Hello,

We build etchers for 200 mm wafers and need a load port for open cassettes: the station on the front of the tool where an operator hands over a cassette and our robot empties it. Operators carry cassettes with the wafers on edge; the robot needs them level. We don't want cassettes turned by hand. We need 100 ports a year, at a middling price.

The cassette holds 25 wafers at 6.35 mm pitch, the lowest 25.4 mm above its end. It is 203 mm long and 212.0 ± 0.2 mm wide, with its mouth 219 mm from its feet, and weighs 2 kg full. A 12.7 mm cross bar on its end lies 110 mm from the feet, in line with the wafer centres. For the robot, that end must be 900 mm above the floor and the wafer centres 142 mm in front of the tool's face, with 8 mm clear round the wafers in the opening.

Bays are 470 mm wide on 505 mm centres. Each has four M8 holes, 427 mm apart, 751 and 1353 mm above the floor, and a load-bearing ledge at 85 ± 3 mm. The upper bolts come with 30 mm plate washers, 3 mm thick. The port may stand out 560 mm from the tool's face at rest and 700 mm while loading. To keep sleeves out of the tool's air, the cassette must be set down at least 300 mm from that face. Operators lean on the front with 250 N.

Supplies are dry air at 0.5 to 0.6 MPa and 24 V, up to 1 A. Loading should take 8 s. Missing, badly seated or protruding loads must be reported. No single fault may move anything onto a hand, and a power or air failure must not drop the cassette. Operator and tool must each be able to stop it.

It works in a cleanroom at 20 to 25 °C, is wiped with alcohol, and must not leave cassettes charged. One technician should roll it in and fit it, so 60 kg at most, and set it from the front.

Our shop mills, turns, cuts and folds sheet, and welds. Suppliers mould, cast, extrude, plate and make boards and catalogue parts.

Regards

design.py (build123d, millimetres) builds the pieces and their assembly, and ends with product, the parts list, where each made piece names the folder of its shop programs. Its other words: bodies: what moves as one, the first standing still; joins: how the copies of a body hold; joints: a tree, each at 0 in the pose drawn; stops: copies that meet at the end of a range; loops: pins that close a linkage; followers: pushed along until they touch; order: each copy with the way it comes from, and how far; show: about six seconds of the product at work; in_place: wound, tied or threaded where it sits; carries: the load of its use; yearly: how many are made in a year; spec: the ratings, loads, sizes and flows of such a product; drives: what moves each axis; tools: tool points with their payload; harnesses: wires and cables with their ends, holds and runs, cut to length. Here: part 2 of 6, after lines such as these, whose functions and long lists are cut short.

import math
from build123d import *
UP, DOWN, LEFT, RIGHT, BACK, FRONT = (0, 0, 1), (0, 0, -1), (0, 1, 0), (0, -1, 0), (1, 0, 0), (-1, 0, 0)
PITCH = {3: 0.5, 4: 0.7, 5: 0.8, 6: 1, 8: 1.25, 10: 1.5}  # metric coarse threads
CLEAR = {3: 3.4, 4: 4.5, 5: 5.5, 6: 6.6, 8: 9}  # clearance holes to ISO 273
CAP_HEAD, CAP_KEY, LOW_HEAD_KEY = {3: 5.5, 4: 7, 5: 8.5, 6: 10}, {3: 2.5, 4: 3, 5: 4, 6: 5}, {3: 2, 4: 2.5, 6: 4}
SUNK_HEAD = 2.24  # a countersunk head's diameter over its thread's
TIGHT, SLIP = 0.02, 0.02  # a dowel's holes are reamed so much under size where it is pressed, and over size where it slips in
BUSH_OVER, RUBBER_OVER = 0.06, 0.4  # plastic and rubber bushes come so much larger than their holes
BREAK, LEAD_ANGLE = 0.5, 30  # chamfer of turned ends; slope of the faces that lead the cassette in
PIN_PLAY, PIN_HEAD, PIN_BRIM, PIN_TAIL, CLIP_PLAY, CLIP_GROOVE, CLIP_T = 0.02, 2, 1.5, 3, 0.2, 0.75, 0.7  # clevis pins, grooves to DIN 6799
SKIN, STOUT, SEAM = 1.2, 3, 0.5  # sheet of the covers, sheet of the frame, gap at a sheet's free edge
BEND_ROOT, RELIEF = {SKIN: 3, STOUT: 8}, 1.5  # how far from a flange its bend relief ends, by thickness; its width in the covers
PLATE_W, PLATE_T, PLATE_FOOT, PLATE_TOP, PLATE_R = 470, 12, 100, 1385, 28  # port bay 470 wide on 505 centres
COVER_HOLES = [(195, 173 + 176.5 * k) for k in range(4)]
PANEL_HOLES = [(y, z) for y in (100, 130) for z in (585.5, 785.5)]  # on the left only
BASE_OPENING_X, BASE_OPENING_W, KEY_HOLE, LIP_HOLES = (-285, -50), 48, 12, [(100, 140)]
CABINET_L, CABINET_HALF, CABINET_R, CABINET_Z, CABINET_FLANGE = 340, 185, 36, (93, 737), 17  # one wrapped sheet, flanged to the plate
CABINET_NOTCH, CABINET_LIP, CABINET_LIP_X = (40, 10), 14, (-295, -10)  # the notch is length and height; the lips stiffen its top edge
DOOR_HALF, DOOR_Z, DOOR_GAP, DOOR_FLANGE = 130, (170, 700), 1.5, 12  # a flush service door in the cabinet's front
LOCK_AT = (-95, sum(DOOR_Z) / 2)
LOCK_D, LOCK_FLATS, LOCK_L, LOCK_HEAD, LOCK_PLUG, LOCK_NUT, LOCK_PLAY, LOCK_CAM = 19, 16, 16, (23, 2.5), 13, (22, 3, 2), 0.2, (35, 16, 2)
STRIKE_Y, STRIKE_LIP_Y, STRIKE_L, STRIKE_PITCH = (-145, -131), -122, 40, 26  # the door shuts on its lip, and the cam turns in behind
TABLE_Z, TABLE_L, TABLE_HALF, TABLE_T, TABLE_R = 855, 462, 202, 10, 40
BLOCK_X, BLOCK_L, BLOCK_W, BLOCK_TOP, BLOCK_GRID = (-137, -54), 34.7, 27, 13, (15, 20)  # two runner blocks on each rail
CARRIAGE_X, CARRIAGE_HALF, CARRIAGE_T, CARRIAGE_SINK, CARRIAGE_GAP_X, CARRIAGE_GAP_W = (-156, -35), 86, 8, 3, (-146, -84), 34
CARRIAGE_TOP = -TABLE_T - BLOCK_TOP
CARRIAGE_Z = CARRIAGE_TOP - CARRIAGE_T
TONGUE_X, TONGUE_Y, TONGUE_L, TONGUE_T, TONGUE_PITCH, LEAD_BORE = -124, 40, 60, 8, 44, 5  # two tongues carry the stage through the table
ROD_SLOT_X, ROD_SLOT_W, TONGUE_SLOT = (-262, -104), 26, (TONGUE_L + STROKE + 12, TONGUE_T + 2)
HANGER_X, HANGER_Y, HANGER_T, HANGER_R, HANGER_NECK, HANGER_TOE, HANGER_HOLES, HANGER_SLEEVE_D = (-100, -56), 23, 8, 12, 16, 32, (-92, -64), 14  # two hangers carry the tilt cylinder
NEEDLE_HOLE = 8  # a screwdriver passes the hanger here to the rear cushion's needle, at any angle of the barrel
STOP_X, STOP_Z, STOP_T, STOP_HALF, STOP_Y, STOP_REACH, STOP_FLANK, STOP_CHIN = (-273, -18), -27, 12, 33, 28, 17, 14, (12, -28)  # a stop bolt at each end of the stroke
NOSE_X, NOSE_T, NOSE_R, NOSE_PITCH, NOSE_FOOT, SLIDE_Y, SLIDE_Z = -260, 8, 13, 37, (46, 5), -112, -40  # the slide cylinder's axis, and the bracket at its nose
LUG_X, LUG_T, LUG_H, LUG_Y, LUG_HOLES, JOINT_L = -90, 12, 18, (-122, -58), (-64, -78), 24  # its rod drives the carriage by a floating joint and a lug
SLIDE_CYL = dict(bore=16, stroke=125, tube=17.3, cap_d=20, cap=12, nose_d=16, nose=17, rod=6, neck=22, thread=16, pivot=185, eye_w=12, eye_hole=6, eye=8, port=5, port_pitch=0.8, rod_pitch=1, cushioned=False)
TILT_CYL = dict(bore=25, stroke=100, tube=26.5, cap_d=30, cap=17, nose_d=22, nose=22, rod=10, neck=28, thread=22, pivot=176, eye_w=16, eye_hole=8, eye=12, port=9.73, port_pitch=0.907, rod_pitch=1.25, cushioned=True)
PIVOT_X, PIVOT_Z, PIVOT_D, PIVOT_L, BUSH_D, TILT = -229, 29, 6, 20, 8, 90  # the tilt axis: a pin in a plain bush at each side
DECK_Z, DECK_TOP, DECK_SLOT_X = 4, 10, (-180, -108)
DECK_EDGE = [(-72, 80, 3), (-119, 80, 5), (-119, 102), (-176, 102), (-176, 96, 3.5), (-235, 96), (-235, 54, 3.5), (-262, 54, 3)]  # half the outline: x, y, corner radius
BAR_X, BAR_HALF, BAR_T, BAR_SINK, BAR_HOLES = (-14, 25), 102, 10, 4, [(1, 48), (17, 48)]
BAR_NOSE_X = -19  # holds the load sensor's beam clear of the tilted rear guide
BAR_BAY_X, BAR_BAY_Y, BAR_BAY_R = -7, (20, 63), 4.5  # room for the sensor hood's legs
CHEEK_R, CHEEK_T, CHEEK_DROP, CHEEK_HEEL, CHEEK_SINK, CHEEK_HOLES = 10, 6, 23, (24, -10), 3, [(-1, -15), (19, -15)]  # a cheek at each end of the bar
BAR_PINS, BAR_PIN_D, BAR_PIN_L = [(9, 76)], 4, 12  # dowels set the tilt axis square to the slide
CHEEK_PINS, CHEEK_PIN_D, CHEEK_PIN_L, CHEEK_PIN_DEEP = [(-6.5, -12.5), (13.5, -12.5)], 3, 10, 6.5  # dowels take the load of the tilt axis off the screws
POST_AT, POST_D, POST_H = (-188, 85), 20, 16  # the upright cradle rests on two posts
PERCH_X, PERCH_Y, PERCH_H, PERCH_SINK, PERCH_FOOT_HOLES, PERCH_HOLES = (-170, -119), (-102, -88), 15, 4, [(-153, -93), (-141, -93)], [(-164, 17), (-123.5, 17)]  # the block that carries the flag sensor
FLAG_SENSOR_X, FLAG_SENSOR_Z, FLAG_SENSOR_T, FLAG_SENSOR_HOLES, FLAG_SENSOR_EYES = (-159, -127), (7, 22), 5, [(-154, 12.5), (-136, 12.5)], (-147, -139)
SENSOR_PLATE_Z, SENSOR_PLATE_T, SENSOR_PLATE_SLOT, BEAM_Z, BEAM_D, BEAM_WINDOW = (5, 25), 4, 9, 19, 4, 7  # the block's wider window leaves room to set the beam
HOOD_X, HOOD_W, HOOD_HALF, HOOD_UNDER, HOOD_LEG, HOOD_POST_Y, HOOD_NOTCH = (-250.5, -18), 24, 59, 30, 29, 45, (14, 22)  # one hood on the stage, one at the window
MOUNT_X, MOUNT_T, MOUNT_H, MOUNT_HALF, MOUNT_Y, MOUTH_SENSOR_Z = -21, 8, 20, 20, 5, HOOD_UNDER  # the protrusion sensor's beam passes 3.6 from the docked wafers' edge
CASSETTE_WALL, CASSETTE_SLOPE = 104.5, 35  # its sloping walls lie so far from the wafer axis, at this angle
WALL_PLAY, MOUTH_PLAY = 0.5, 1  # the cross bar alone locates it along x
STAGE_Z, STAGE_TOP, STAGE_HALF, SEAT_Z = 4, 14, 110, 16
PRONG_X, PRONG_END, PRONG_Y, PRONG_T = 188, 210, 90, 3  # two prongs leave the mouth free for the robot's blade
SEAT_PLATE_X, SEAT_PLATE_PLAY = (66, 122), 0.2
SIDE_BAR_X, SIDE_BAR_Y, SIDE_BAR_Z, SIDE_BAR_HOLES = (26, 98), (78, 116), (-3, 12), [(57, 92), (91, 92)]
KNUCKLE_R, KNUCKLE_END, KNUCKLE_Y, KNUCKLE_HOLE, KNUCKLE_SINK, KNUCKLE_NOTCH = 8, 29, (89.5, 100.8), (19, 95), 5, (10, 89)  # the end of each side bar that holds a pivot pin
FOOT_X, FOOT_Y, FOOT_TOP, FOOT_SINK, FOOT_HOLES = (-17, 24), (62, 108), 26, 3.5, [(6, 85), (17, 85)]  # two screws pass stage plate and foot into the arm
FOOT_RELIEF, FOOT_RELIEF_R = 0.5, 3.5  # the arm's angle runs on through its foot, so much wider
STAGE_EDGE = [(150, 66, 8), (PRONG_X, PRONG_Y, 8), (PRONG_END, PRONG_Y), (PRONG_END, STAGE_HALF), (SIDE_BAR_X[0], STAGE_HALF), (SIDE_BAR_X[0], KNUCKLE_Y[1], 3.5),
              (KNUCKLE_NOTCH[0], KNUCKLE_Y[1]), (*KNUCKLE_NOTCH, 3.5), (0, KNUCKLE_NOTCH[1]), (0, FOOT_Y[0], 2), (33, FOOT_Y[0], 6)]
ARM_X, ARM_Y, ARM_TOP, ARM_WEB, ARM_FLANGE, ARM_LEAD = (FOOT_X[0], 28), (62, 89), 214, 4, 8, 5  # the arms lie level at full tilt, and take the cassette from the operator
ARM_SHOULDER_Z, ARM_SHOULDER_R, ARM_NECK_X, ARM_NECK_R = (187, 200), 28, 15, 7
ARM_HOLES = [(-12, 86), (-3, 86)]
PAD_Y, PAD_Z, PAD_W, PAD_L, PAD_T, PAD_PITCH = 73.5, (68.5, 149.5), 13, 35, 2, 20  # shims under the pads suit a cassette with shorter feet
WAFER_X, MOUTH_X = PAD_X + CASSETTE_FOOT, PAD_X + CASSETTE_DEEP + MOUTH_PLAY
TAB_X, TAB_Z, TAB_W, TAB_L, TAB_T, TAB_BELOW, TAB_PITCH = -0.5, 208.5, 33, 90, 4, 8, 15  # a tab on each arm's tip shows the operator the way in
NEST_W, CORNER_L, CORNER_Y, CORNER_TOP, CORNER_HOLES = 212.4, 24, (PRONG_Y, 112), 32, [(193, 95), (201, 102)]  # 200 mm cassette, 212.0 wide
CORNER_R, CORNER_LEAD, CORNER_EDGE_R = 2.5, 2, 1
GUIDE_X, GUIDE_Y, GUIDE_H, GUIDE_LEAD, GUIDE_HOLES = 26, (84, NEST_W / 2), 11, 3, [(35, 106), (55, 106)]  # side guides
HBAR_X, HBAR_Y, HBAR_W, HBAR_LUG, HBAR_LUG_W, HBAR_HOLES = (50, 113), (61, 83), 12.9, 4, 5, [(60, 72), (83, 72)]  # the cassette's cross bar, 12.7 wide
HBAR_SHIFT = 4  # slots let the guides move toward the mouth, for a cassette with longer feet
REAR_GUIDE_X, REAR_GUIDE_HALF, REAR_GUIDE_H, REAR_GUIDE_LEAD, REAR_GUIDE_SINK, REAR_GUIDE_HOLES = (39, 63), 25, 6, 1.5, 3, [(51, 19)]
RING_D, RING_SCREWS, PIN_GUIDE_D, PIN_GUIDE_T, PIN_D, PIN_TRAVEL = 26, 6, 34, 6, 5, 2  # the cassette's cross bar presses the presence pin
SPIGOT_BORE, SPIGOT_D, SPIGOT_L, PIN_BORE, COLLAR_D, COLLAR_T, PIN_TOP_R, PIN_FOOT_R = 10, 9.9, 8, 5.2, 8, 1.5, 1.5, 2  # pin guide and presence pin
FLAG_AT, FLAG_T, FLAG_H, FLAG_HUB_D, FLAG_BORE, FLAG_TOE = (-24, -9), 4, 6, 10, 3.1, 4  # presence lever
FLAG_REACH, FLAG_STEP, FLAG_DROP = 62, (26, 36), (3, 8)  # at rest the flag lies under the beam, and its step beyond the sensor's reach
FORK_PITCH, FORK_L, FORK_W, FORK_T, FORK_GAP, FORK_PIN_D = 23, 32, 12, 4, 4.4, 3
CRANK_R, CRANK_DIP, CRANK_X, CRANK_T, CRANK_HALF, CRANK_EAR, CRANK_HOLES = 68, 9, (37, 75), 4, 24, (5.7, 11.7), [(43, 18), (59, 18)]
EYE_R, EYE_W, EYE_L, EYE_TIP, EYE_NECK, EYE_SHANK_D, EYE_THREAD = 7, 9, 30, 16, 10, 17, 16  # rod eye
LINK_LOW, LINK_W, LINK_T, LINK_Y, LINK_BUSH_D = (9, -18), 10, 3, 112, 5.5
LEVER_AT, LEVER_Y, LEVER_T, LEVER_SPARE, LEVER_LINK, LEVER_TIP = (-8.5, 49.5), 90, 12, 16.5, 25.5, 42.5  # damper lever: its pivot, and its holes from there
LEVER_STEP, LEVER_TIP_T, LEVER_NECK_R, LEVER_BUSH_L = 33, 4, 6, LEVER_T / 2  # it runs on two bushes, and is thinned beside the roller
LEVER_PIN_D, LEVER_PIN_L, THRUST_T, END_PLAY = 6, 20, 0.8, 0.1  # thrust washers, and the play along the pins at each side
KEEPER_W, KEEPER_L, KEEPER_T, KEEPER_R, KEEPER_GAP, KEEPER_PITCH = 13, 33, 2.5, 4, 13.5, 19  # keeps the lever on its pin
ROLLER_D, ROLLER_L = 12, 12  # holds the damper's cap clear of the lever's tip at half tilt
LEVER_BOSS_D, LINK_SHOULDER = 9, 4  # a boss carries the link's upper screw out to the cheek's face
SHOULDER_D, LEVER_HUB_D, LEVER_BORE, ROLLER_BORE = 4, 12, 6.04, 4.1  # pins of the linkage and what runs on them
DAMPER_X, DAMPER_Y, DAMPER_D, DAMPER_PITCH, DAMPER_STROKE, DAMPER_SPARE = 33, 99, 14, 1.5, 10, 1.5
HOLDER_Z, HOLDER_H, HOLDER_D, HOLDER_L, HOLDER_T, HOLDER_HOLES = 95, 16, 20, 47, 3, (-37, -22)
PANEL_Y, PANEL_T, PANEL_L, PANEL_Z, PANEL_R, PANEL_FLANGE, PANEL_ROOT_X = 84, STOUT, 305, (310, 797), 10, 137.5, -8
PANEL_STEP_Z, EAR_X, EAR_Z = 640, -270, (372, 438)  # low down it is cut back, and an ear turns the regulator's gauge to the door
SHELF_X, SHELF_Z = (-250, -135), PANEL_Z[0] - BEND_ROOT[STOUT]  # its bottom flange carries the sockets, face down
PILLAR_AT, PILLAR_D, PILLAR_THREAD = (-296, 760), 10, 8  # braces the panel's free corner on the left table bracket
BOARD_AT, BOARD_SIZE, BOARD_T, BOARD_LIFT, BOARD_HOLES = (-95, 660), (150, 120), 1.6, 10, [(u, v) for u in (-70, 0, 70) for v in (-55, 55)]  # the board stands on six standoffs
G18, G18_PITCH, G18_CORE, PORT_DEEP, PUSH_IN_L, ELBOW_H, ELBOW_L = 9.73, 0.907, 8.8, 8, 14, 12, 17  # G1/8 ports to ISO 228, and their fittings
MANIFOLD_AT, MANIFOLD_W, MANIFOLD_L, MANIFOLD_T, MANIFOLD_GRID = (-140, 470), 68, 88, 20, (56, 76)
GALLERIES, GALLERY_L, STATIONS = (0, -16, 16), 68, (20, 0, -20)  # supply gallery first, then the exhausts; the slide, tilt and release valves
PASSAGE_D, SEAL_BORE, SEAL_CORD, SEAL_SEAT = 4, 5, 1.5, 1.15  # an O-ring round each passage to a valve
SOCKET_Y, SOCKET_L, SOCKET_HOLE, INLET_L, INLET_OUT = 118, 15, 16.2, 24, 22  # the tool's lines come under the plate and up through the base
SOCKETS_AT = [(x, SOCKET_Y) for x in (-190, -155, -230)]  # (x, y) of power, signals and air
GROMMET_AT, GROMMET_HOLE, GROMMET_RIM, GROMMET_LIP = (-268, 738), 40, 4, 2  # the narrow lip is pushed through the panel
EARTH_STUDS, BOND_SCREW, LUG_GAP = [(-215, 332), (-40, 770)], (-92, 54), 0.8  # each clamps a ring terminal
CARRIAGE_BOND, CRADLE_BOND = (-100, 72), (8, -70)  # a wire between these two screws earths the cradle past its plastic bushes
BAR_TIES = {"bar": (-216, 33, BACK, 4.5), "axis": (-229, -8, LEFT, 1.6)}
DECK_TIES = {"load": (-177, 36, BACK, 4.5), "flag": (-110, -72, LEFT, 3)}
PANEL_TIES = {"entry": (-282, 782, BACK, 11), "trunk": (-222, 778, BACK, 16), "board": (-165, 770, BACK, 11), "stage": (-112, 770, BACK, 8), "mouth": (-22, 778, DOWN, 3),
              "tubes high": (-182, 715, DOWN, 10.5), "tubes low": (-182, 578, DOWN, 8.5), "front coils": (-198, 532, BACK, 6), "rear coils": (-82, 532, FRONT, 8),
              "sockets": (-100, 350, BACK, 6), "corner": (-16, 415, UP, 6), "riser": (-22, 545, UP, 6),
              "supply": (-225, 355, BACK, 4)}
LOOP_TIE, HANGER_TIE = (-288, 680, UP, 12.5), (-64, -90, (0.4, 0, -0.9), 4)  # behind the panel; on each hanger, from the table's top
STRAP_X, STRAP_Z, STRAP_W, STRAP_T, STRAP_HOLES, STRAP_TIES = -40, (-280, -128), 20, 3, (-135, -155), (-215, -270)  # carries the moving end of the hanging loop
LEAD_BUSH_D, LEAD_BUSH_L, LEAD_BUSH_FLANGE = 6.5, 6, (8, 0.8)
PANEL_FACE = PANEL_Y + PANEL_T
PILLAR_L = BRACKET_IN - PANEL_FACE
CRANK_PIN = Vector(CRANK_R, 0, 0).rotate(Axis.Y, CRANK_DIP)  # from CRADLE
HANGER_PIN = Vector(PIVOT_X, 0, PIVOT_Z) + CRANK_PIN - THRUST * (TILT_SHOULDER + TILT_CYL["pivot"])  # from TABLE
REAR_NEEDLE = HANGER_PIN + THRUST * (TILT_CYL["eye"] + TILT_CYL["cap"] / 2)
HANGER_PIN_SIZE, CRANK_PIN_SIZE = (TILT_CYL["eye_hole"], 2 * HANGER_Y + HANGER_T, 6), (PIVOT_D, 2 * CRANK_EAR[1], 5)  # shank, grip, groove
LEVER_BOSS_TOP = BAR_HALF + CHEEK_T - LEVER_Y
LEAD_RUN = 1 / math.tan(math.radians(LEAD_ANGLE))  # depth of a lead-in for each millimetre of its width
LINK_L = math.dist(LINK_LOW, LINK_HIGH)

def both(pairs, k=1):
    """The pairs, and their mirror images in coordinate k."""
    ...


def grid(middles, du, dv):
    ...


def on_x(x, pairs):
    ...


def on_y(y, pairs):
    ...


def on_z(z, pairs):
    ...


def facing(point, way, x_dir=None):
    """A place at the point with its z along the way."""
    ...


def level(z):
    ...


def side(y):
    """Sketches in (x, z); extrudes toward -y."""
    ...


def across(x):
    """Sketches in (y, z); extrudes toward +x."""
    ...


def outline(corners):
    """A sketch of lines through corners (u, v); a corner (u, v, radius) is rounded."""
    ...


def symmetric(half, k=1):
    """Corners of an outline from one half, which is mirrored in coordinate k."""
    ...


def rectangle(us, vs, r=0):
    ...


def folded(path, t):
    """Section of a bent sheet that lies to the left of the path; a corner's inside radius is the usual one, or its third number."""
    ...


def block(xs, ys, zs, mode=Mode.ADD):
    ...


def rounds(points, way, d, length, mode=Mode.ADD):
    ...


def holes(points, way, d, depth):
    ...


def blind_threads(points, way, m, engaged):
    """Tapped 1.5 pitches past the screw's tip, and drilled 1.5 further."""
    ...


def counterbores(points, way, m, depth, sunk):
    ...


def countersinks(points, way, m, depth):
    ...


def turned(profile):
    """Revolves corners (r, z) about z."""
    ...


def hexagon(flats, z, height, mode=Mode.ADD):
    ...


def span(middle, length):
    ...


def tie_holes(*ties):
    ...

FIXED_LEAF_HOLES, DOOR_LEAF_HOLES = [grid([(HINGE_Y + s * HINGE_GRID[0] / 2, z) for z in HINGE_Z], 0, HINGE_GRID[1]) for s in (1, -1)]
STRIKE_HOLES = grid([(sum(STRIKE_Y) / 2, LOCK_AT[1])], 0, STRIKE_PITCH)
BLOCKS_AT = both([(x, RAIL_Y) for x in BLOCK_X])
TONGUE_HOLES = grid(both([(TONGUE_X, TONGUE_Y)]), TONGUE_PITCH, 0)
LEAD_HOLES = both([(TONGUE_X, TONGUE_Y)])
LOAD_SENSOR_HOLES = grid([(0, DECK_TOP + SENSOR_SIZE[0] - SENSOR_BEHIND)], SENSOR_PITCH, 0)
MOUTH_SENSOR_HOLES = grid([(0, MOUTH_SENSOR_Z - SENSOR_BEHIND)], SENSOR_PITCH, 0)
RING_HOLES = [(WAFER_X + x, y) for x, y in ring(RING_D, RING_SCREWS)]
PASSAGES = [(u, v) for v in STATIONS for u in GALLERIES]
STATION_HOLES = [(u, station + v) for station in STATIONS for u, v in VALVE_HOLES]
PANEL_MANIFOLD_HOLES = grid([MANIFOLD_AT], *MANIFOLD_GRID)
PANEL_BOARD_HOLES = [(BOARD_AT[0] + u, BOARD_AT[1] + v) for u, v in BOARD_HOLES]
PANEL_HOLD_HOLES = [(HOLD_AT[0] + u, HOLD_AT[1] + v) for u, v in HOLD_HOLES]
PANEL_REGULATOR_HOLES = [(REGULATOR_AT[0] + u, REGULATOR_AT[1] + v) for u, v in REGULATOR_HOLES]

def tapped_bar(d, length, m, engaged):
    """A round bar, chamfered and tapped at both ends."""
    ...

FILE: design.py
def make_cabinet_cover():
    foot, top = CABINET_Z
    root = top - BEND_ROOT[SKIN]
    with BuildPart() as cover:
        wall = symmetric([(-SKIN, CABINET_HALF + CABINET_FLANGE), (-SKIN, CABINET_HALF), (-CABINET_L, CABINET_HALF, CABINET_R - SKIN)])
        extrude(level(foot) * folded(wall, SKIN), top - foot)
        block((-CABINET_NOTCH[0], 0), span(0, PLATE_W), (foot, foot + CABINET_NOTCH[1]), Mode.SUBTRACT)  # clears the tool's ledge
        block((CABINET_LIP_X[0] - RELIEF, CABINET_LIP_X[1] + RELIEF), span(0, PLATE_W), (root, top), Mode.SUBTRACT)
        lip = [(CABINET_HALF, root), (CABINET_HALF, top), (CABINET_HALF - CABINET_LIP, top)]
        for path in (lip, [(-y, z) for y, z in reversed(lip)]):
            extrude(across(CABINET_LIP_X[0]) * folded(path, SKIN), CABINET_LIP_X[1] - CABINET_LIP_X[0])
        holes(on_x(0, both(COVER_HOLES, 0)), FRONT, CLEAR[3], SKIN)
        holes(on_x(-CABINET_L, both(LIP_HOLES, 0)), BACK, CLEAR[3], SKIN)
        extrude(across(-CABINET_L) * rectangle(span(0, 2 * DOOR_HALF), DOOR_Z, DOOR_GAP), SKIN, mode=Mode.SUBTRACT)
        holes(on_x(-CABINET_L, FIXED_LEAF_HOLES + STRIKE_HOLES), BACK, CLEAR[3], SKIN)
    return cover.part


def make_cabinet_door():
    """Its face lies on x = 0; both long edges are folded in."""
    half, foot, top = DOOR_HALF - DOOR_GAP, DOOR_Z[0] + DOOR_GAP, DOOR_Z[1] - DOOR_GAP
    with BuildPart() as door:
        extrude(level(foot) * folded(symmetric([(DOOR_FLANGE, half), (0, half)]), SKIN), top - foot)
        with BuildSketch(across(0)):
            with Locations(LOCK_AT):
                Circle((LOCK_D + LOCK_PLAY) / 2)
                Rectangle(2 * LOCK_D, LOCK_FLATS + LOCK_PLAY, mode=Mode.INTERSECT)
        extrude(amount=SKIN, mode=Mode.SUBTRACT)
        holes(on_x(0, DOOR_LEAF_HOLES), BACK, CLEAR[3], SKIN)
    return door.part


def make_door_strike():
    """The cabinet's front lies on x = 0; chamfers lead the cam onto its back."""
    (outer, inner), back = STRIKE_Y, LOCK_L + LOCK_PLAY
    with BuildPart() as strike:
        edge = [(SKIN, outer), (back, outer), (back, STRIKE_LIP_Y), (DOOR_FLANGE, STRIKE_LIP_Y), (DOOR_FLANGE, inner), (SKIN, inner)]
        extrude(level(LOCK_AT[1]) * outline(edge), STRIKE_L / 2, both=True)
        chamfer(strike.edges().group_by(Axis.X)[-1], 2 * BREAK)
        blind_threads(on_x(SKIN, STRIKE_HOLES), BACK, 3, 7)
    return strike.part


def make_sensor_hood():
    """Lies on two standoffs at z = 0, and between them on the sensor's shoulders."""
    with BuildPart() as hood:
        section = [(HOOD_HALF, -HOOD_LEG), (HOOD_HALF, SKIN), (-HOOD_HALF, SKIN), (-HOOD_HALF, -HOOD_LEG)]
        extrude(across(-HOOD_W / 2) * folded(section, SKIN), HOOD_W)
        extrude(rectangle(span(-HOOD_W / 2, 2 * HOOD_NOTCH[0]), span(0, HOOD_NOTCH[1]), 2), SKIN, mode=Mode.SUBTRACT)  # for the beam
        holes(on_z(0, both([(0, HOOD_POST_Y)])), UP, CLEAR[3], SKIN)
    return hood.part


def make_sensor_mount():
    with BuildPart() as mount:
        block((0, MOUNT_T), span(0, 2 * MOUNT_HALF), (0, MOUNT_H))
        holes(on_x(0, MOUTH_SENSOR_HOLES), BACK, 3, MOUNT_T)
        holes(on_z(0, both([(MOUNT_T / 2, MOUNT_Y)])), UP, CLEAR[3], MOUNT_H)
    return mount.part


# ======== Slide

def make_carriage():
    with BuildPart() as carriage:
        extrude(rectangle(CARRIAGE_X, span(0, 2 * CARRIAGE_HALF), 3), CARRIAGE_T)
        extrude(rectangle(CARRIAGE_GAP_X, span(0, CARRIAGE_GAP_W), 6), CARRIAGE_T, mode=Mode.SUBTRACT)  # the tilt cylinder swings here
        counterbores(on_z(0, grid(BLOCKS_AT, *BLOCK_GRID)), UP, 3, CARRIAGE_T, CARRIAGE_SINK)
        holes(on_z(0, TONGUE_HOLES + both([(x, HANGER_Y) for x in HANGER_HOLES])), UP, CLEAR[4], CARRIAGE_T)
        holes(on_z(0, [BOND_SCREW, *[(LUG_X, y) for y in LUG_HOLES]]), UP, 4, CARRIAGE_T)
        holes(on_z(0, [CARRIAGE_BOND]), UP, 3, CARRIAGE_T)
        holes(on_z(0, LEAD_HOLES), UP, LEAD_BORE, CARRIAGE_T)
    return carriage.part


def make_tongue():
    """Rises from the carriage through the table to the stage base; a sensor's lead runs down its middle."""
    high, ends = DECK_Z - CARRIAGE_TOP, grid([(0, 0)], TONGUE_PITCH, 0)
    with BuildPart() as tongue:
        block(span(0, TONGUE_L), span(0, TONGUE_T), (0, high))
        blind_threads(on_z(0, ends), UP, 4, 8)
        blind_threads(on_z(high, ends), DOWN, 4, 10)
        holes([(0, 0, 0)], UP, LEAD_BORE, high)
    return tongue.part


def make_hanger():
    """Hangs from the carriage's underside, z = 0, and carries the tilt cylinder's rear eye."""
    x, z, r = HANGER_PIN.X, HANGER_PIN.Z - CARRIAGE_Z, HANGER_R
    with BuildPart() as hanger:
        edge = [(HANGER_X[0], 0), (HANGER_X[1], 0), (x + r, z + r, r), (x + r, z - r, r), (x + r - HANGER_TOE, z - r, r), (HANGER_X[0], -HANGER_NECK, r)]
        extrude(side(HANGER_T / 2) * outline(edge), HANGER_T)
        holes([(x, HANGER_T / 2, z)], RIGHT, TILT_CYL["eye_hole"], HANGER_T)
        holes([(REAR_NEEDLE.X, HANGER_T / 2, REAR_NEEDLE.Z - CARRIAGE_Z)], RIGHT, NEEDLE_HOLE, HANGER_T)
        holes([(u, HANGER_T / 2, v - CARRIAGE_Z) for u, v in tie_holes(HANGER_TIE) + [(STRAP_X, v) for v in STRAP_HOLES]], RIGHT, 3, HANGER_T)
        blind_threads([(u, 0, 0) for u in HANGER_HOLES], DOWN, 4, 8)
    return hanger.part


def make_loop_strap():
    """Hangs below the tilt cylinder and gathers the leads and tubes that ride the slide."""
    with BuildPart() as strap:
        extrude(side(STRAP_T) * rectangle(span(0, STRAP_W), STRAP_Z, 4), STRAP_T)
        holes([(0, 0, z) for z in STRAP_HOLES], LEFT, CLEAR[3], STRAP_T)
        holes([(0, 0, z) for z in STRAP_TIES], LEFT, 3, STRAP_T)
    return strap.part


def clevis_pin(d, grip, groove):
    """Head on z = 0; the groove for the E-clip lies just beyond the grip."""
    r, head, z = d / 2 - PIN_PLAY, d / 2 + PIN_BRIM, -grip - CLIP_PLAY
    with BuildPart() as pin:
        turned([(0, PIN_HEAD), (head, PIN_HEAD), (head, 0), (r, 0), (r, z), (groove / 2, z), (groove / 2, z - CLIP_GROOVE), (r, z - CLIP_GROOVE), (r, z - PIN_TAIL), (0, z - PIN_TAIL)])
        chamfer(pin.edges().sort_by(Axis.Z)[0], BREAK)
    return pin.part


def sleeve(d, bore, length):
    with BuildPart() as tube:
        rounds([(0, 0, 0)], UP, d, length)
        holes([(0, 0, 0)], UP, bore, length)
    return tube.part


def make_hanger_pin():
    return clevis_pin(*HANGER_PIN_SIZE)


def make_hanger_sleeve():
    return sleeve(HANGER_SLEEVE_D, TILT_CYL["eye_hole"] + 0.2, HANGER_Y - HANGER_T / 2 - TILT_CYL["eye_w"] / 2 - 0.2)


def make_stop_bracket():
    """Hangs from the table's underside, z = 0."""
    z = STOP_Z + TABLE_T
    with BuildPart() as bracket:
        extrude(across(-STOP_T / 2) * outline(symmetric([(STOP_HALF, 0), (STOP_HALF, -STOP_FLANK), STOP_CHIN], 0)), STOP_T)
        holes([(-STOP_T / 2, 0, z)], BACK, 8, STOP_T)
        blind_threads(on_z(0, both([(0, STOP_Y)])), DOWN, 4, 6)
    return bracket.part


def make_cylinder_bracket():
    """Hangs from the table's underside, z = 0, and takes the slide cylinder's nose."""
    z, half, foot = SLIDE_Z + TABLE_T, NOSE_FOOT[0] / 2, NOSE_FOOT[1]
    with BuildPart() as bracket:
        extrude(across(0) * outline(symmetric([(half, 0), (half, -foot), (NOSE_R, -foot, 2), (NOSE_R, z - NOSE_R, NOSE_R)], 0)), NOSE_T)
        holes([(0, 0, z)], BACK, SLIDE_CYL["nose_d"] + 0.2, NOSE_T)
        holes(on_z(0, grid([(NOSE_T / 2, 0)], 0, NOSE_PITCH)), DOWN, CLEAR[4], foot)
    return bracket.part


def make_drive_lug():
    with BuildPart() as lug:
        block(span(0, LUG_T), [y - SLIDE_Y for y in LUG_Y], span(0, LUG_H))
        holes([(-LUG_T / 2, 0, 0)], BACK, 6, LUG_T)
        holes([(0, y - SLIDE_Y, -LUG_H / 2) for y in LUG_HOLES], UP, CLEAR[4], LUG_H)
    return lug.part


# ======== Stage base

def make_stage_base():
    t = DECK_TOP - DECK_Z
    with BuildPart() as deck:
        extrude(outline(symmetric(DECK_EDGE)), t)
        extrude(rectangle(DECK_SLOT_X, span(0, ROD_SLOT_W), 5), t, mode=Mode.SUBTRACT)
        countersinks(on_z(t, TONGUE_HOLES), DOWN, 4, t)
        countersinks(on_z(0, both([POST_AT])), UP, 4, t)
        holes(on_z(0, LEAD_HOLES), UP, LEAD_BUSH_D, t)
        holes([(PIVOT_X + x, y, 0) for x, y in both(BAR_HOLES)], UP, 4, t)
        holes([(PIVOT_X + x, y, 0) for x, y in both(BAR_PINS)], UP, BAR_PIN_D - TIGHT, t)
        holes(on_z(0, PERCH_FOOT_HOLES + both([(HOOD_X[0], HOOD_POST_Y)]) + tie_holes(*DECK_TIES.values())), UP, 3, t)
    return deck.part


def make_pivot_bar():
    """Carries the cheeks and the load sensor; the arm feet meet its front face at full tilt."""
    (front, back), (inner, outer) = BAR_X, BAR_BAY_Y
    with BuildPart() as bar:
        edge = [(back, BAR_HALF), (front, BAR_HALF), (front, outer), (BAR_BAY_X, outer, BAR_BAY_R), (BAR_BAY_X, inner, BAR_BAY_R), (BAR_NOSE_X, inner)]
        extrude(outline(symmetric(edge)), BAR_T)
        counterbores(on_z(BAR_T, both(BAR_HOLES)), DOWN, 4, BAR_T, BAR_SINK)
        holes(on_z(0, both(BAR_PINS)), UP, BAR_PIN_D + SLIP, BAR_T)
        holes([(x - PIVOT_X, y, 0) for x, y in tie_holes(*BAR_TIES.values())], UP, 3, BAR_T)
        blind_threads([(BAR_NOSE_X, y, z - DECK_TOP) for y, z in LOAD_SENSOR_HOLES], BACK, 3, 6)
        for s, way in ((1, RIGHT), (-1, LEFT)):
            blind_threads([(x, s * BAR_HALF, PIVOT_Z + z - DECK_TOP) for x, z in CHEEK_HOLES], way, 3, 9)
            holes([(x, s * BAR_HALF, PIVOT_Z + z - DECK_TOP) for x, z in CHEEK_PINS], way, CHEEK_PIN_D - TIGHT, CHEEK_PIN_DEEP + 1)
    return bar.part


def make_left_pivot_cheek():
    """Takes the bush of the tilt axis and the link's lower screw."""
    r, outside = CHEEK_R, BAR_HALF + CHEEK_T
    with BuildPart() as cheek:
        extrude(side(outside) * outline([(-r, -CHEEK_DROP, 2), (CHEEK_HEEL[0], -CHEEK_DROP, 2), (*CHEEK_HEEL, r), (r, r, r), (-r, r, r)]), CHEEK_T)
        holes([(0, outside, 0)], RIGHT, BUSH_D, CHEEK_T)
        holes(on_y(outside, [LINK_LOW]), RIGHT, 3, CHEEK_T)
        counterbores(on_y(outside, CHEEK_HOLES), RIGHT, 3, CHEEK_T, CHEEK_SINK)
        holes(on_y(BAR_HALF, CHEEK_PINS), LEFT, CHEEK_PIN_D + SLIP, CHEEK_PIN_L - CHEEK_PIN_DEEP + 1)
    return cheek.part


def make_right_pivot_cheek():
    return mirror(make_left_pivot_cheek(), Plane.XZ)


def make_rest_post():
    with BuildPart() as post:
        rounds([(0, 0, 0)], UP, POST_D, POST_H)
        chamfer(post.edges().filter_by(GeomType.CIRCLE), BREAK)
        holes([(0, 0, 0)], UP, 4, POST_H)
    return post.part


def make_sensor_block():
    deep = PERCH_Y[1] - PERCH_Y[0]
    with BuildPart() as perch:
        block(PERCH_X, PERCH_Y, (DECK_TOP, DECK_TOP + PERCH_H))
        counterbores(on_z(DECK_TOP + PERCH_H, PERCH_FOOT_HOLES), DOWN, 3, PERCH_H, PERCH_SINK)
        blind_threads(on_y(PERCH_Y[0], PERCH_HOLES), LEFT, 3, 6)
        holes([(PIVOT_X + WAFER_X, PERCH_Y[0], BEAM_Z)], LEFT, BEAM_WINDOW, deep)
    return perch.part


def make_sensor_plate():
    """Its slots set the beam to the presence flag."""
    with BuildPart() as plate:
        with BuildSketch(side(0)):
            add(rectangle(PERCH_X, SENSOR_PLATE_Z, 2))
            with Locations(*PERCH_HOLES):
                SlotOverall(SENSOR_PLATE_SLOT, CLEAR[3], rotation=90, mode=Mode.SUBTRACT)
        extrude(amount=SENSOR_PLATE_T)
        holes(on_y(0, FLAG_SENSOR_HOLES), RIGHT, 3, SENSOR_PLATE_T)
        holes([(PIVOT_X + WAFER_X, 0, BEAM_Z)], RIGHT, BEAM_D, SENSOR_PLATE_T)
    return plate.part


def make_rod_eye():
    """Eye at the origin; the shank, tapped M10 x 1.25, points to -z."""
    with BuildPart() as eye:
        extrude(side(EYE_W / 2) * outline([(-EYE_R, -EYE_NECK), (EYE_R, -EYE_NECK), (EYE_R, EYE_R, EYE_R), (-EYE_R, EYE_R, EYE_R)]), EYE_W)
        rounds([(0, 0, -EYE_NECK)], DOWN, EYE_SHANK_D, EYE_L - EYE_NECK)
        holes([(0, EYE_W / 2, 0)], RIGHT, BUSH_D, EYE_W)
        holes([(0, 0, -EYE_L)], UP, TILT_CYL["rod"], EYE_THREAD)
        holes([(0, 0, -EYE_L)], UP, TILT_CYL["rod"] - TILT_CYL["rod_pitch"], EYE_THREAD + 2)
    return eye.part

# ======== Cradle

def make_stage_plate():
    t = STAGE_TOP - STAGE_Z
    with BuildPart() as stage:
        extrude(level(STAGE_Z) * outline(symmetric(STAGE_EDGE)), t)
        block((PRONG_X, PRONG_END), span(0, 2 * STAGE_HALF), (STAGE_Z + PRONG_T, STAGE_TOP), Mode.SUBTRACT)
        block(SEAT_PLATE_X, span(0, 2 * STAGE_HALF), (STAGE_TOP - SKIN, STAGE_TOP), Mode.SUBTRACT)
        holes([(WAFER_X, 0, STAGE_Z)], UP, SPIGOT_BORE, t)
        holes(on_z(STAGE_Z, RING_HOLES), UP, CLEAR[3], t)
        holes(on_z(STAGE_Z, both([*FOOT_HOLES, KNUCKLE_HOLE])), UP, CLEAR[4], t)
        holes(on_z(STAGE_Z, both(GUIDE_HOLES + HBAR_HOLES + REAR_GUIDE_HOLES) + grid([(WAFER_X, FLAG_AT[0])], FORK_PITCH, 0) + [CRADLE_BOND]), UP, 3, t)
        holes(on_z(STAGE_Z, both(SIDE_BAR_HOLES + CRANK_HOLES)), UP, 4, t)
        countersinks(on_z(STAGE_Z, both(CORNER_HOLES)), UP, 3, PRONG_T)
    return stage.part


def make_seat_plate():
    """A stainless inlay under the cassette's cross bar, about the wafer axis."""
    with BuildPart() as seat:
        extrude(rectangle((SEAT_PLATE_X[0] - WAFER_X + SEAT_PLATE_PLAY, SEAT_PLATE_X[1] - WAFER_X - SEAT_PLATE_PLAY), span(0, 2 * STAGE_HALF), 1), SKIN)
        holes([(x - WAFER_X, y, 0) for x, y in RING_HOLES + both(HBAR_HOLES[1:])], UP, CLEAR[3], SKIN)
        holes([(0, 0, 0)], UP, PIN_D + 1, SKIN)
    return seat.part


def side_bar_plan(start, hand=1):
    """Its outline from above, with the knuckle beginning at x = start."""
    (x0, x1), (y0, y1), (k0, k1) = SIDE_BAR_X, [hand * y for y in SIDE_BAR_Y], [hand * y for y in KNUCKLE_Y]
    return outline([(start, k0), (x0, k0, 4.5), (x0, y0), (x1, y0), (x1, y1), (x0, y1), (x0, k1, 4.5), (start, k1)])


def make_left_side_bar():
    r = KNUCKLE_R
    with BuildPart() as bar:
        extrude(level(SIDE_BAR_Z[0]) * side_bar_plan(0), STAGE_Z - SIDE_BAR_Z[0])
        block(SIDE_BAR_X, (STAGE_HALF, SIDE_BAR_Y[1]), SIDE_BAR_Z)  # the lip locates on the stage plate's edge
        knuckle = [(r, STAGE_Z), (r, r), (-r, r, r), (-r, -r, r), (KNUCKLE_END, -r), (KNUCKLE_END, STAGE_Z)]
        extrude(side(KNUCKLE_Y[1]) * outline(knuckle), KNUCKLE_Y[1] - KNUCKLE_Y[0])
        holes([(0, KNUCKLE_Y[0], 0)], LEFT, PIVOT_D - TIGHT, KNUCKLE_Y[1] - KNUCKLE_Y[0])
        counterbores(on_z(-r, [KNUCKLE_HOLE]), UP, 4, r + STAGE_Z, KNUCKLE_SINK)
        countersinks(on_z(SIDE_BAR_Z[0], SIDE_BAR_HOLES), UP, 4, STAGE_Z - SIDE_BAR_Z[0])
    return bar.part


def make_right_side_bar():
    return mirror(make_left_side_bar(), Plane.XZ)


def make_left_arm_foot():
    """An angle like its arm, so that the cassette's foot runs on down to the seat."""
    (x0, x1), (y0, y1), high = FOOT_X, FOOT_Y, FOOT_TOP - STAGE_TOP
    web, flange = x0 + ARM_WEB, ARM_Y[1] - ARM_FLANGE + FOOT_RELIEF
    with BuildPart() as foot:
        extrude(outline([(x0, y0, 1), (web, y0, 1), (web, flange, FOOT_RELIEF_R), (x1, flange, 2), (x1, y1, 2), (x0, y1, 2)]), high)
        counterbores(on_z(0, ARM_HOLES), UP, 3, high, FOOT_SINK)
        holes(on_z(0, FOOT_HOLES), UP, CLEAR[4], high)
        blind_threads(on_z(0, [KNUCKLE_HOLE]), UP, 4, 8)
    return foot.part


def make_right_arm_foot():
    return mirror(make_left_arm_foot(), Plane.XZ)


def make_left_arm():
    """An angle: the cassette's foot stands on the web's pads, and the flange leads it in and guides it."""
    edge, inside = ARM_X[1], ARM_Y[1] - ARM_FLANGE
    with BuildPart() as arm:
        shoulder = [(edge, ARM_SHOULDER_Z[0], ARM_SHOULDER_R), (ARM_NECK_X, ARM_SHOULDER_Z[1], ARM_NECK_R)]
        extrude(side(ARM_Y[1]) * outline([(ARM_X[0], FOOT_TOP), (edge, FOOT_TOP), *shoulder, (ARM_NECK_X, ARM_TOP), (ARM_X[0], ARM_TOP)]), ARM_Y[1] - ARM_Y[0])
        block((ARM_X[0] + ARM_WEB, edge), (ARM_Y[0], inside), (FOOT_TOP, ARM_TOP), Mode.SUBTRACT)
        extrude(outline([(edge - ARM_LEAD * LEAD_RUN, inside), (edge, inside), (edge, inside + ARM_LEAD)]), ARM_TOP, mode=Mode.SUBTRACT)  # lead-in
        blind_threads(on_z(FOOT_TOP, ARM_HOLES), UP, 3, 7.5)
        blind_threads(on_z(FOOT_TOP, FOOT_HOLES), UP, 4, 8)
        holes(on_x(ARM_X[0], grid([(PAD_Y, z) for z in PAD_Z], 0, PAD_PITCH)), BACK, 3, ARM_WEB)
        blind_threads(on_y(ARM_Y[1], grid([(TAB_X, TAB_Z)], TAB_PITCH, 0)), RIGHT, 3, 5)
        blind_threads(on_y(ARM_Y[1], grid([LEVER_AT], 0, KEEPER_PITCH)), RIGHT, 3, 4)
        holes(on_y(ARM_Y[1], [LEVER_AT]), RIGHT, LEVER_PIN_D - TIGHT, ARM_FLANGE)
        holes([(DAMPER_X + x, ARM_Y[1], HOLDER_Z + HOLDER_H / 2) for x in HOLDER_HOLES], RIGHT, 4, ARM_FLANGE)
    return arm.part


def make_right_arm():
    return mirror(make_left_arm(), Plane.XZ)


def make_pad():
    with BuildPart() as pad:
        with BuildSketch():
            RectangleRounded(PAD_W, PAD_L, 3)
        extrude(amount=PAD_T)
        countersinks(on_z(PAD_T, grid([(0, 0)], 0, PAD_PITCH)), DOWN, 3, PAD_T)
    return pad.part


def make_tab():
    half, top = TAB_W / 2, TAB_L - TAB_BELOW
    with BuildPart() as tab:
        extrude(outline([(-half, -TAB_BELOW, 1), (half, -TAB_BELOW, 1), (half, top, half), (-half, top, half)]), TAB_T)
        countersinks(on_z(TAB_T, grid([(0, 0)], TAB_PITCH, 0)), DOWN, 3, TAB_T)
    return tab.part


def make_left_corner_block():
    """Takes a corner of the cassette's mouth; both walls have a lead-in."""
    foot = STAGE_Z + PRONG_T
    nest, mouth = [rectangle((PRONG_X - 10 - lead, MOUTH_X + lead), (CORNER_Y[0] - 10 - lead, NEST_W / 2 + lead), CORNER_R + lead) for lead in (0, CORNER_LEAD)]
    with BuildPart() as corner:
        extrude(level(foot) * rectangle((PRONG_X, PRONG_X + CORNER_L), CORNER_Y, CORNER_EDGE_R), CORNER_TOP - foot)
        chamfer(corner.edges().group_by(Axis.Z)[-1], BREAK)
        extrude(level(SEAT_Z) * nest, CORNER_TOP - SEAT_Z, mode=Mode.SUBTRACT)
        loft([level(CORNER_TOP - CORNER_LEAD * LEAD_RUN) * nest, level(CORNER_TOP) * mouth], ruled=True, mode=Mode.SUBTRACT)
        holes(on_z(foot, CORNER_HOLES), UP, 3, SEAT_Z - foot)
    return corner.part


def make_right_corner_block():
    return mirror(make_left_corner_block(), Plane.XZ)


def guide_face():
    """Both ends of a side guide's sloping face."""
    slope = math.radians(CASSETTE_SLOPE)
    return [(WAFER_X - (CASSETTE_WALL + WALL_PLAY - y * math.cos(slope)) / math.sin(slope), y) for y in GUIDE_Y]


def make_left_side_guide():
    """With its twin, a vee that leads the cassette's sloping walls in."""
    inner, outer = guide_face()
    along = Vector(outer) - Vector(inner)
    with BuildPart() as guide:
        extrude(outline([(GUIDE_X, GUIDE_Y[0]), inner, outer, (outer[0], STAGE_HALF), (GUIDE_X, STAGE_HALF)]), GUIDE_H)
        lead = facing((*inner, GUIDE_H), along, DOWN) * outline([(0, 0), (GUIDE_LEAD * LEAD_RUN, 0), (0, GUIDE_LEAD)])
        extrude(lead, 2 * along.length, both=True, mode=Mode.SUBTRACT)
        holes(on_z(0, GUIDE_HOLES), UP, CLEAR[3], GUIDE_H)
    return guide.part


def make_right_side_guide():
    return mirror(make_left_side_guide(), Plane.XZ)


def make_cross_bar_guide():
    """The cassette's seat; two tapered lugs take its cross bar."""
    seat, (a, b), wide = SEAT_Z - STAGE_TOP, span(0, HBAR_W), HBAR_Y[1] - HBAR_Y[0]
    start, end, top, lead = HBAR_X[0] - WAFER_X, HBAR_X[1] - WAFER_X, seat + HBAR_LUG, HBAR_LUG / LEAD_RUN
    with BuildPart() as guide:
        edge = [(start, 0), (end, 0), (end, top), (b + lead, top), (b, seat), (a, seat), (a - lead, top), (a - HBAR_LUG_W, top), (a - HBAR_LUG_W, seat), (start, seat)]
        extrude(side(wide / 2) * outline(edge), wide)
        with BuildSketch():
            with Locations(*[(x - WAFER_X - HBAR_SHIFT / 2, 0) for x, _ in HBAR_HOLES]):
                SlotCenterToCenter(HBAR_SHIFT, CLEAR[3])
        extrude(amount=seat, mode=Mode.SUBTRACT)
        mouths = guide.faces().filter_by(Plane.XY).group_by(Axis.Z)[1].sort_by(Axis.X)[0].inner_wires()
        chamfer(mouths.edges(), (SUNK_HEAD * 3 - CLEAR[3]) / 2)  # countersunk for M3
    return guide.part


def make_rear_guide():
    with BuildPart() as guide:
        extrude(rectangle(REAR_GUIDE_X, span(0, 2 * REAR_GUIDE_HALF), 3), REAR_GUIDE_H)
        chamfer(guide.edges().group_by(Axis.Z)[-1], REAR_GUIDE_LEAD)
        counterbores(on_z(REAR_GUIDE_H, both(REAR_GUIDE_HOLES)), DOWN, 3, REAR_GUIDE_H, REAR_GUIDE_SINK)
    return guide.part


def make_crank():
    x, z, under = CRANK_PIN.X, CRANK_PIN.Z, STAGE_Z - CRANK_T
    with BuildPart() as crank:
        extrude(level(under) * rectangle(CRANK_X, span(0, 2 * CRANK_HALF), 2), CRANK_T)
        for y in (CRANK_EAR[1], -CRANK_EAR[0]):
            extrude(side(y) * outline([(x - EYE_R, under), (x - EYE_R, z - EYE_R, EYE_R), (x + EYE_R, z - EYE_R, EYE_R), (x + EYE_R, under)]), CRANK_EAR[1] - CRANK_EAR[0])
        holes([(x, CRANK_EAR[1], z)], RIGHT, PIVOT_D, 2 * CRANK_EAR[1])
        countersinks(on_z(under, both(CRANK_HOLES)), UP, 4, CRANK_T)
    return crank.part


def make_crank_pin():
    return clevis_pin(*CRANK_PIN_SIZE)


def make_pin_guide():
    """Its flange lies under the stage plate, z = 0."""
    with BuildPart() as guide:
        turned([(0, -PIN_GUIDE_T), (PIN_GUIDE_D / 2, -PIN_GUIDE_T), (PIN_GUIDE_D / 2, 0), (SPIGOT_D / 2, 0), (SPIGOT_D / 2, SPIGOT_L), (0, SPIGOT_L)])
        holes([(0, 0, SPIGOT_L)], DOWN, PIN_BORE, SPIGOT_L + PIN_GUIDE_T)
        holes([(x - WAFER_X, y, 0) for x, y in RING_HOLES], DOWN, 3, PIN_GUIDE_T)
    return guide.part


def make_presence_pin():
    """Its collar meets the guide's underside, z = 0."""
    collar, r = STAGE_Z - PIN_GUIDE_T, PIN_D / 2
    top, foot = SEAT_Z + PIN_TRAVEL - collar, FLAG_AT[1] + FLAG_H / 2 - collar
    with BuildPart() as pin:
        turned([(0, top), (r, top, PIN_TOP_R), (r, 0), (COLLAR_D / 2, 0), (COLLAR_D / 2, -COLLAR_T), (r, -COLLAR_T), (r, foot, PIN_FOOT_R), (0, foot)])
    return pin.part


def make_presence_lever():
    """About its pivot; the long arm ends in the flag, whose weight lifts the pin."""
    h, short, (near, far), (top, foot) = FLAG_H / 2, FLAG_TOE - FLAG_AT[0], FLAG_STEP, FLAG_DROP
    with BuildPart() as lever:
        extrude(outline([(short, h), (short, -h, 2), (-near, -h, 2), (-near, -foot), (-FLAG_REACH, -foot), (-FLAG_REACH, -top), (-far, -top, 2), (-far, h, 2)]), FLAG_T)
        rounds([(0, 0, 0)], UP, FLAG_HUB_D, FLAG_T)
        holes([(0, 0, 0)], UP, FLAG_BORE, FLAG_T)
    return lever.part


def make_lever_fork():
    """Hangs from the stage plate's underside, z = 0."""
    z = FLAG_AT[1] - STAGE_Z
    with BuildPart() as fork:
        block(span(0, FORK_L), span(0, FORK_W), (-FORK_T, 0))
        block(span(0, FORK_W), span(0, FORK_W), (z - FORK_T, -FORK_T))
        block(span(0, FORK_GAP), span(0, FORK_W), (z - FORK_T, -FORK_T), Mode.SUBTRACT)
        holes([(-FORK_W / 2, 0, z)], BACK, FORK_PIN_D - TIGHT, FORK_W)
        holes(on_z(0, grid([(0, 0)], FORK_PITCH, 0)), DOWN, CLEAR[3], FORK_T)
    return fork.part


def make_side_link():
    with BuildPart() as link:
        with BuildSketch():
            with Locations((LINK_L / 2, 0)):
                SlotCenterToCenter(LINK_L, LINK_W)
        extrude(amount=LINK_T)
        holes([(0, 0, 0), (LINK_L, 0, 0)], UP, LINK_BUSH_D, LINK_T)
        holes([(LINK_L - LINK_W, 0, 0)], UP, SHOULDER_D, LINK_T)  # spare
    return link.part


def make_damper_lever():
    """Its long hub takes the twist of the link, which pulls outside the damper."""
    with BuildPart() as lever:
        with BuildSketch() as plan:
            with Locations((LEVER_TIP / 2, 0)):
                SlotCenterToCenter(LEVER_TIP, LINK_W)
            Circle(LEVER_HUB_D / 2)
            fillet(plan.vertices().filter_by_position(Axis.X, 0, LEVER_HUB_D / 2), LEVER_NECK_R)
        extrude(amount=LEVER_T)
        block((LEVER_STEP, LEVER_TIP + LINK_W), span(0, LINK_W), (LEVER_TIP_T, LEVER_T), Mode.SUBTRACT)
        rounds([(LEVER_LINK, 0, 0)], UP, LEVER_BOSS_D, LEVER_BOSS_TOP)
        holes([(0, 0, 0)], UP, BUSH_D, LEVER_T)
        holes([(LEVER_TIP, 0, 0)], UP, 3, LEVER_TIP_T)
        blind_threads([(LEVER_SPARE, 0, LEVER_T), (LEVER_LINK, 0, LEVER_BOSS_TOP)], DOWN, 3, 4)
    return lever.part


def make_lever_keeper():
    with BuildPart() as keeper:
        with BuildSketch():
            RectangleRounded(KEEPER_W, KEEPER_L, KEEPER_R)
        extrude(amount=KEEPER_T)
        countersinks(on_z(KEEPER_T, grid([(0, 0)], 0, KEEPER_PITCH)), DOWN, 3, KEEPER_T)
    return keeper.part


def make_roller():
    return sleeve(ROLLER_D, ROLLER_BORE, ROLLER_L - 2 * END_PLAY)


def make_damper_holder():
    """About the damper's axis; the ring is tapped M14 x 1.5."""
    r = HOLDER_D / 2
    with BuildPart() as holder:
        edge = [(-HOLDER_L, -r), (r, -r, r), (r, r, r), (-r, r, r), (-r, HOLDER_T - r, 3.5), (-HOLDER_L, HOLDER_T - r)]
        extrude(outline(edge), HOLDER_H)
        holes([(0, 0, 0)], UP, DAMPER_D, HOLDER_H)
        holes([(x, -r, HOLDER_H / 2) for x in HOLDER_HOLES], LEFT, CLEAR[4], HOLDER_T)
    return holder.part


# ======== Controls

def make_control_panel():
    foot, top = PANEL_Z
    root = EAR_X + BEND_ROOT[PANEL_T]
    with BuildPart() as panel:
        edge = [(PANEL_ROOT_X, foot), (PANEL_ROOT_X, top), (-PANEL_L, top, PANEL_R), (-PANEL_L, PANEL_STEP_Z, PANEL_R), (root, PANEL_STEP_Z, PANEL_R), (root, foot, PANEL_R)]
        extrude(side(PANEL_FACE) * outline(edge), PANEL_T)
        extrude(level(foot) * folded([(PANEL_ROOT_X, PANEL_Y), (0, PANEL_Y), (0, PANEL_FLANGE)], PANEL_T), top - foot)
        extrude(level(EAR_Z[0]) * folded([(EAR_X, PANEL_FLANGE), (EAR_X, PANEL_Y), (root, PANEL_Y)], PANEL_T), EAR_Z[1] - EAR_Z[0])
        extrude(across(SHELF_X[0]) * folded([(PANEL_Y, foot), (PANEL_Y, SHELF_Z), (PANEL_FLANGE, SHELF_Z)], PANEL_T), SHELF_X[1] - SHELF_X[0])
        holes(on_x(0, PANEL_HOLES), FRONT, CLEAR[5], PANEL_T)
        holes(on_y(PANEL_Y, PANEL_BOARD_HOLES + PANEL_HOLD_HOLES + tie_holes(LOOP_TIE, *PANEL_TIES.values())), LEFT, 3, PANEL_T)
        holes(on_y(PANEL_Y, PANEL_MANIFOLD_HOLES + EARTH_STUDS + [PILLAR_AT]), LEFT, CLEAR[4], PANEL_T)
        holes(on_y(PANEL_Y, [GROMMET_AT]), LEFT, GROMMET_HOLE, PANEL_T)
        holes(on_x(EAR_X, PANEL_REGULATOR_HOLES), BACK, CLEAR[4], PANEL_T)
        holes(on_z(SHELF_Z, SOCKETS_AT), UP, SOCKET_HOLE, PANEL_T)
    return panel.part


def make_panel_pillar():
    return tapped_bar(PILLAR_D, PILLAR_L, 4, PILLAR_THREAD)


def make_control_board():
    with BuildPart() as board:
        with BuildSketch():
            Rectangle(*BOARD_SIZE)
            with Locations(*BOARD_HOLES):
                Circle(1.6, mode=Mode.SUBTRACT)
        extrude(amount=BOARD_T)
    return board.part


def make_valve_manifold():
    """The supply gallery lies between two exhaust galleries; each has a passage to every valve, and the supply goes on to the pressure switch."""
    mouths = [(u, -MANIFOLD_L / 2, MANIFOLD_T / 2) for u in GALLERIES]
    with BuildPart() as manifold:
        with BuildSketch():
            RectangleRounded(MANIFOLD_W, MANIFOLD_L, 3)
        extrude(amount=MANIFOLD_T)
        holes(mouths, LEFT, G18_CORE, GALLERY_L)
        holes(mouths, LEFT, G18, PORT_DEEP)
        holes(mouths[:1], LEFT, G18_CORE, MANIFOLD_L)
        holes([(0, MANIFOLD_L / 2, MANIFOLD_T / 2)], RIGHT, G18, PORT_DEEP)
        holes(on_z(MANIFOLD_T, PASSAGES), DOWN, PASSAGE_D, MANIFOLD_T / 2)
        holes(on_z(MANIFOLD_T, PASSAGES), DOWN, SEAL_BORE + 2 * SEAL_CORD, SEAL_SEAT)
        blind_threads(on_z(MANIFOLD_T, STATION_HOLES), DOWN, 3, 8)
        holes(on_z(0, grid([(0, 0)], *MANIFOLD_GRID)), UP, CLEAR[4], MANIFOLD_T)
    return manifold.part


# ======== Standard parts

def shank(m, length):
    tip = 0.6 * PITCH[m]
    return [(m / 2, tip - length), (m / 2 - tip, -length), (0, -length)]


def make_screw(standard, m, length):
    with BuildPart() as screw:
        if standard == "ISO4762":
            r = CAP_HEAD[m] / 2
            turned([(0, m), (r - 0.1 * m, m), (r, 0.9 * m), (r, 0), (m / 2, 0), *shank(m, length)])
            hexagon(CAP_KEY[m], m, -0.55 * m, Mode.SUBTRACT)
        elif standard == "ISO7380":
            turned([(0, 0.55 * m), (0.6 * m, 0.55 * m, 0.45 * m), (0.95 * m, 0.1 * m), (0.95 * m, 0), (m / 2, 0), *shank(m, length)])
            hexagon(LOW_HEAD_KEY[m], 0.55 * m, -0.35 * m, Mode.SUBTRACT)
        elif standard == "ISO10642":
            turned([(0, 0), (SUNK_HEAD * m / 2, 0), (m / 2, -0.62 * m), *shank(m, length)])
            hexagon(LOW_HEAD_KEY[m], 0, -0.4 * m, Mode.SUBTRACT)
        else:
            turned([(0, 0), (m / 2, 0), *shank(m, length)])
            hexagon(m / 2, 0, -0.6 * m, Mode.SUBTRACT)
    return screw.part


def make_nut(m, flats, high):
    with BuildPart() as nut:
        hexagon(flats, 0, high)
        holes([(0, 0, 0)], UP, m, high)
    return nut.part


def make_dowel(d, length):
    with BuildPart() as dowel:
        rounds([(0, 0, 0)], UP, d, length)
        chamfer(dowel.edges().filter_by(GeomType.CIRCLE), d / 10)
    return dowel.part


def make_e_clip(groove, d):
    with BuildPart() as clip:
        add(sleeve(d, groove, CLIP_T))
        block((0, d), span(0, 0.8 * groove), (0, CLIP_T), Mode.SUBTRACT)
    return clip.part


def make_shoulder_screw(length):
    """The shoulder stands on z = 0."""
    r = SHOULDER_D / 2
    with BuildPart() as screw:
        turned([(0, length + 2), (4, length + 2, 1), (4, length), (r, length), (r, 0), (1.5, 0), *shank(3, 3.8)])
        hexagon(2.5, length + 2, -1.5, Mode.SUBTRACT)
    return screw.part


def make_standoff(length):
    with BuildPart() as standoff:
        hexagon(5.5, 0, length)
        rounds([(0, 0, 0)], DOWN, 3, 6)
        holes([(0, 0, length)], DOWN, 3, 7)
    return standoff.part


def make_bush(length):
    r = (BUSH_D + BUSH_OVER) / 2
    with BuildPart() as bush:
        turned([(3.03, 1), (6, 1), (6, 0), (r, 0), (r, 1 - length), (3.03, 1 - length)])
    return bush.part
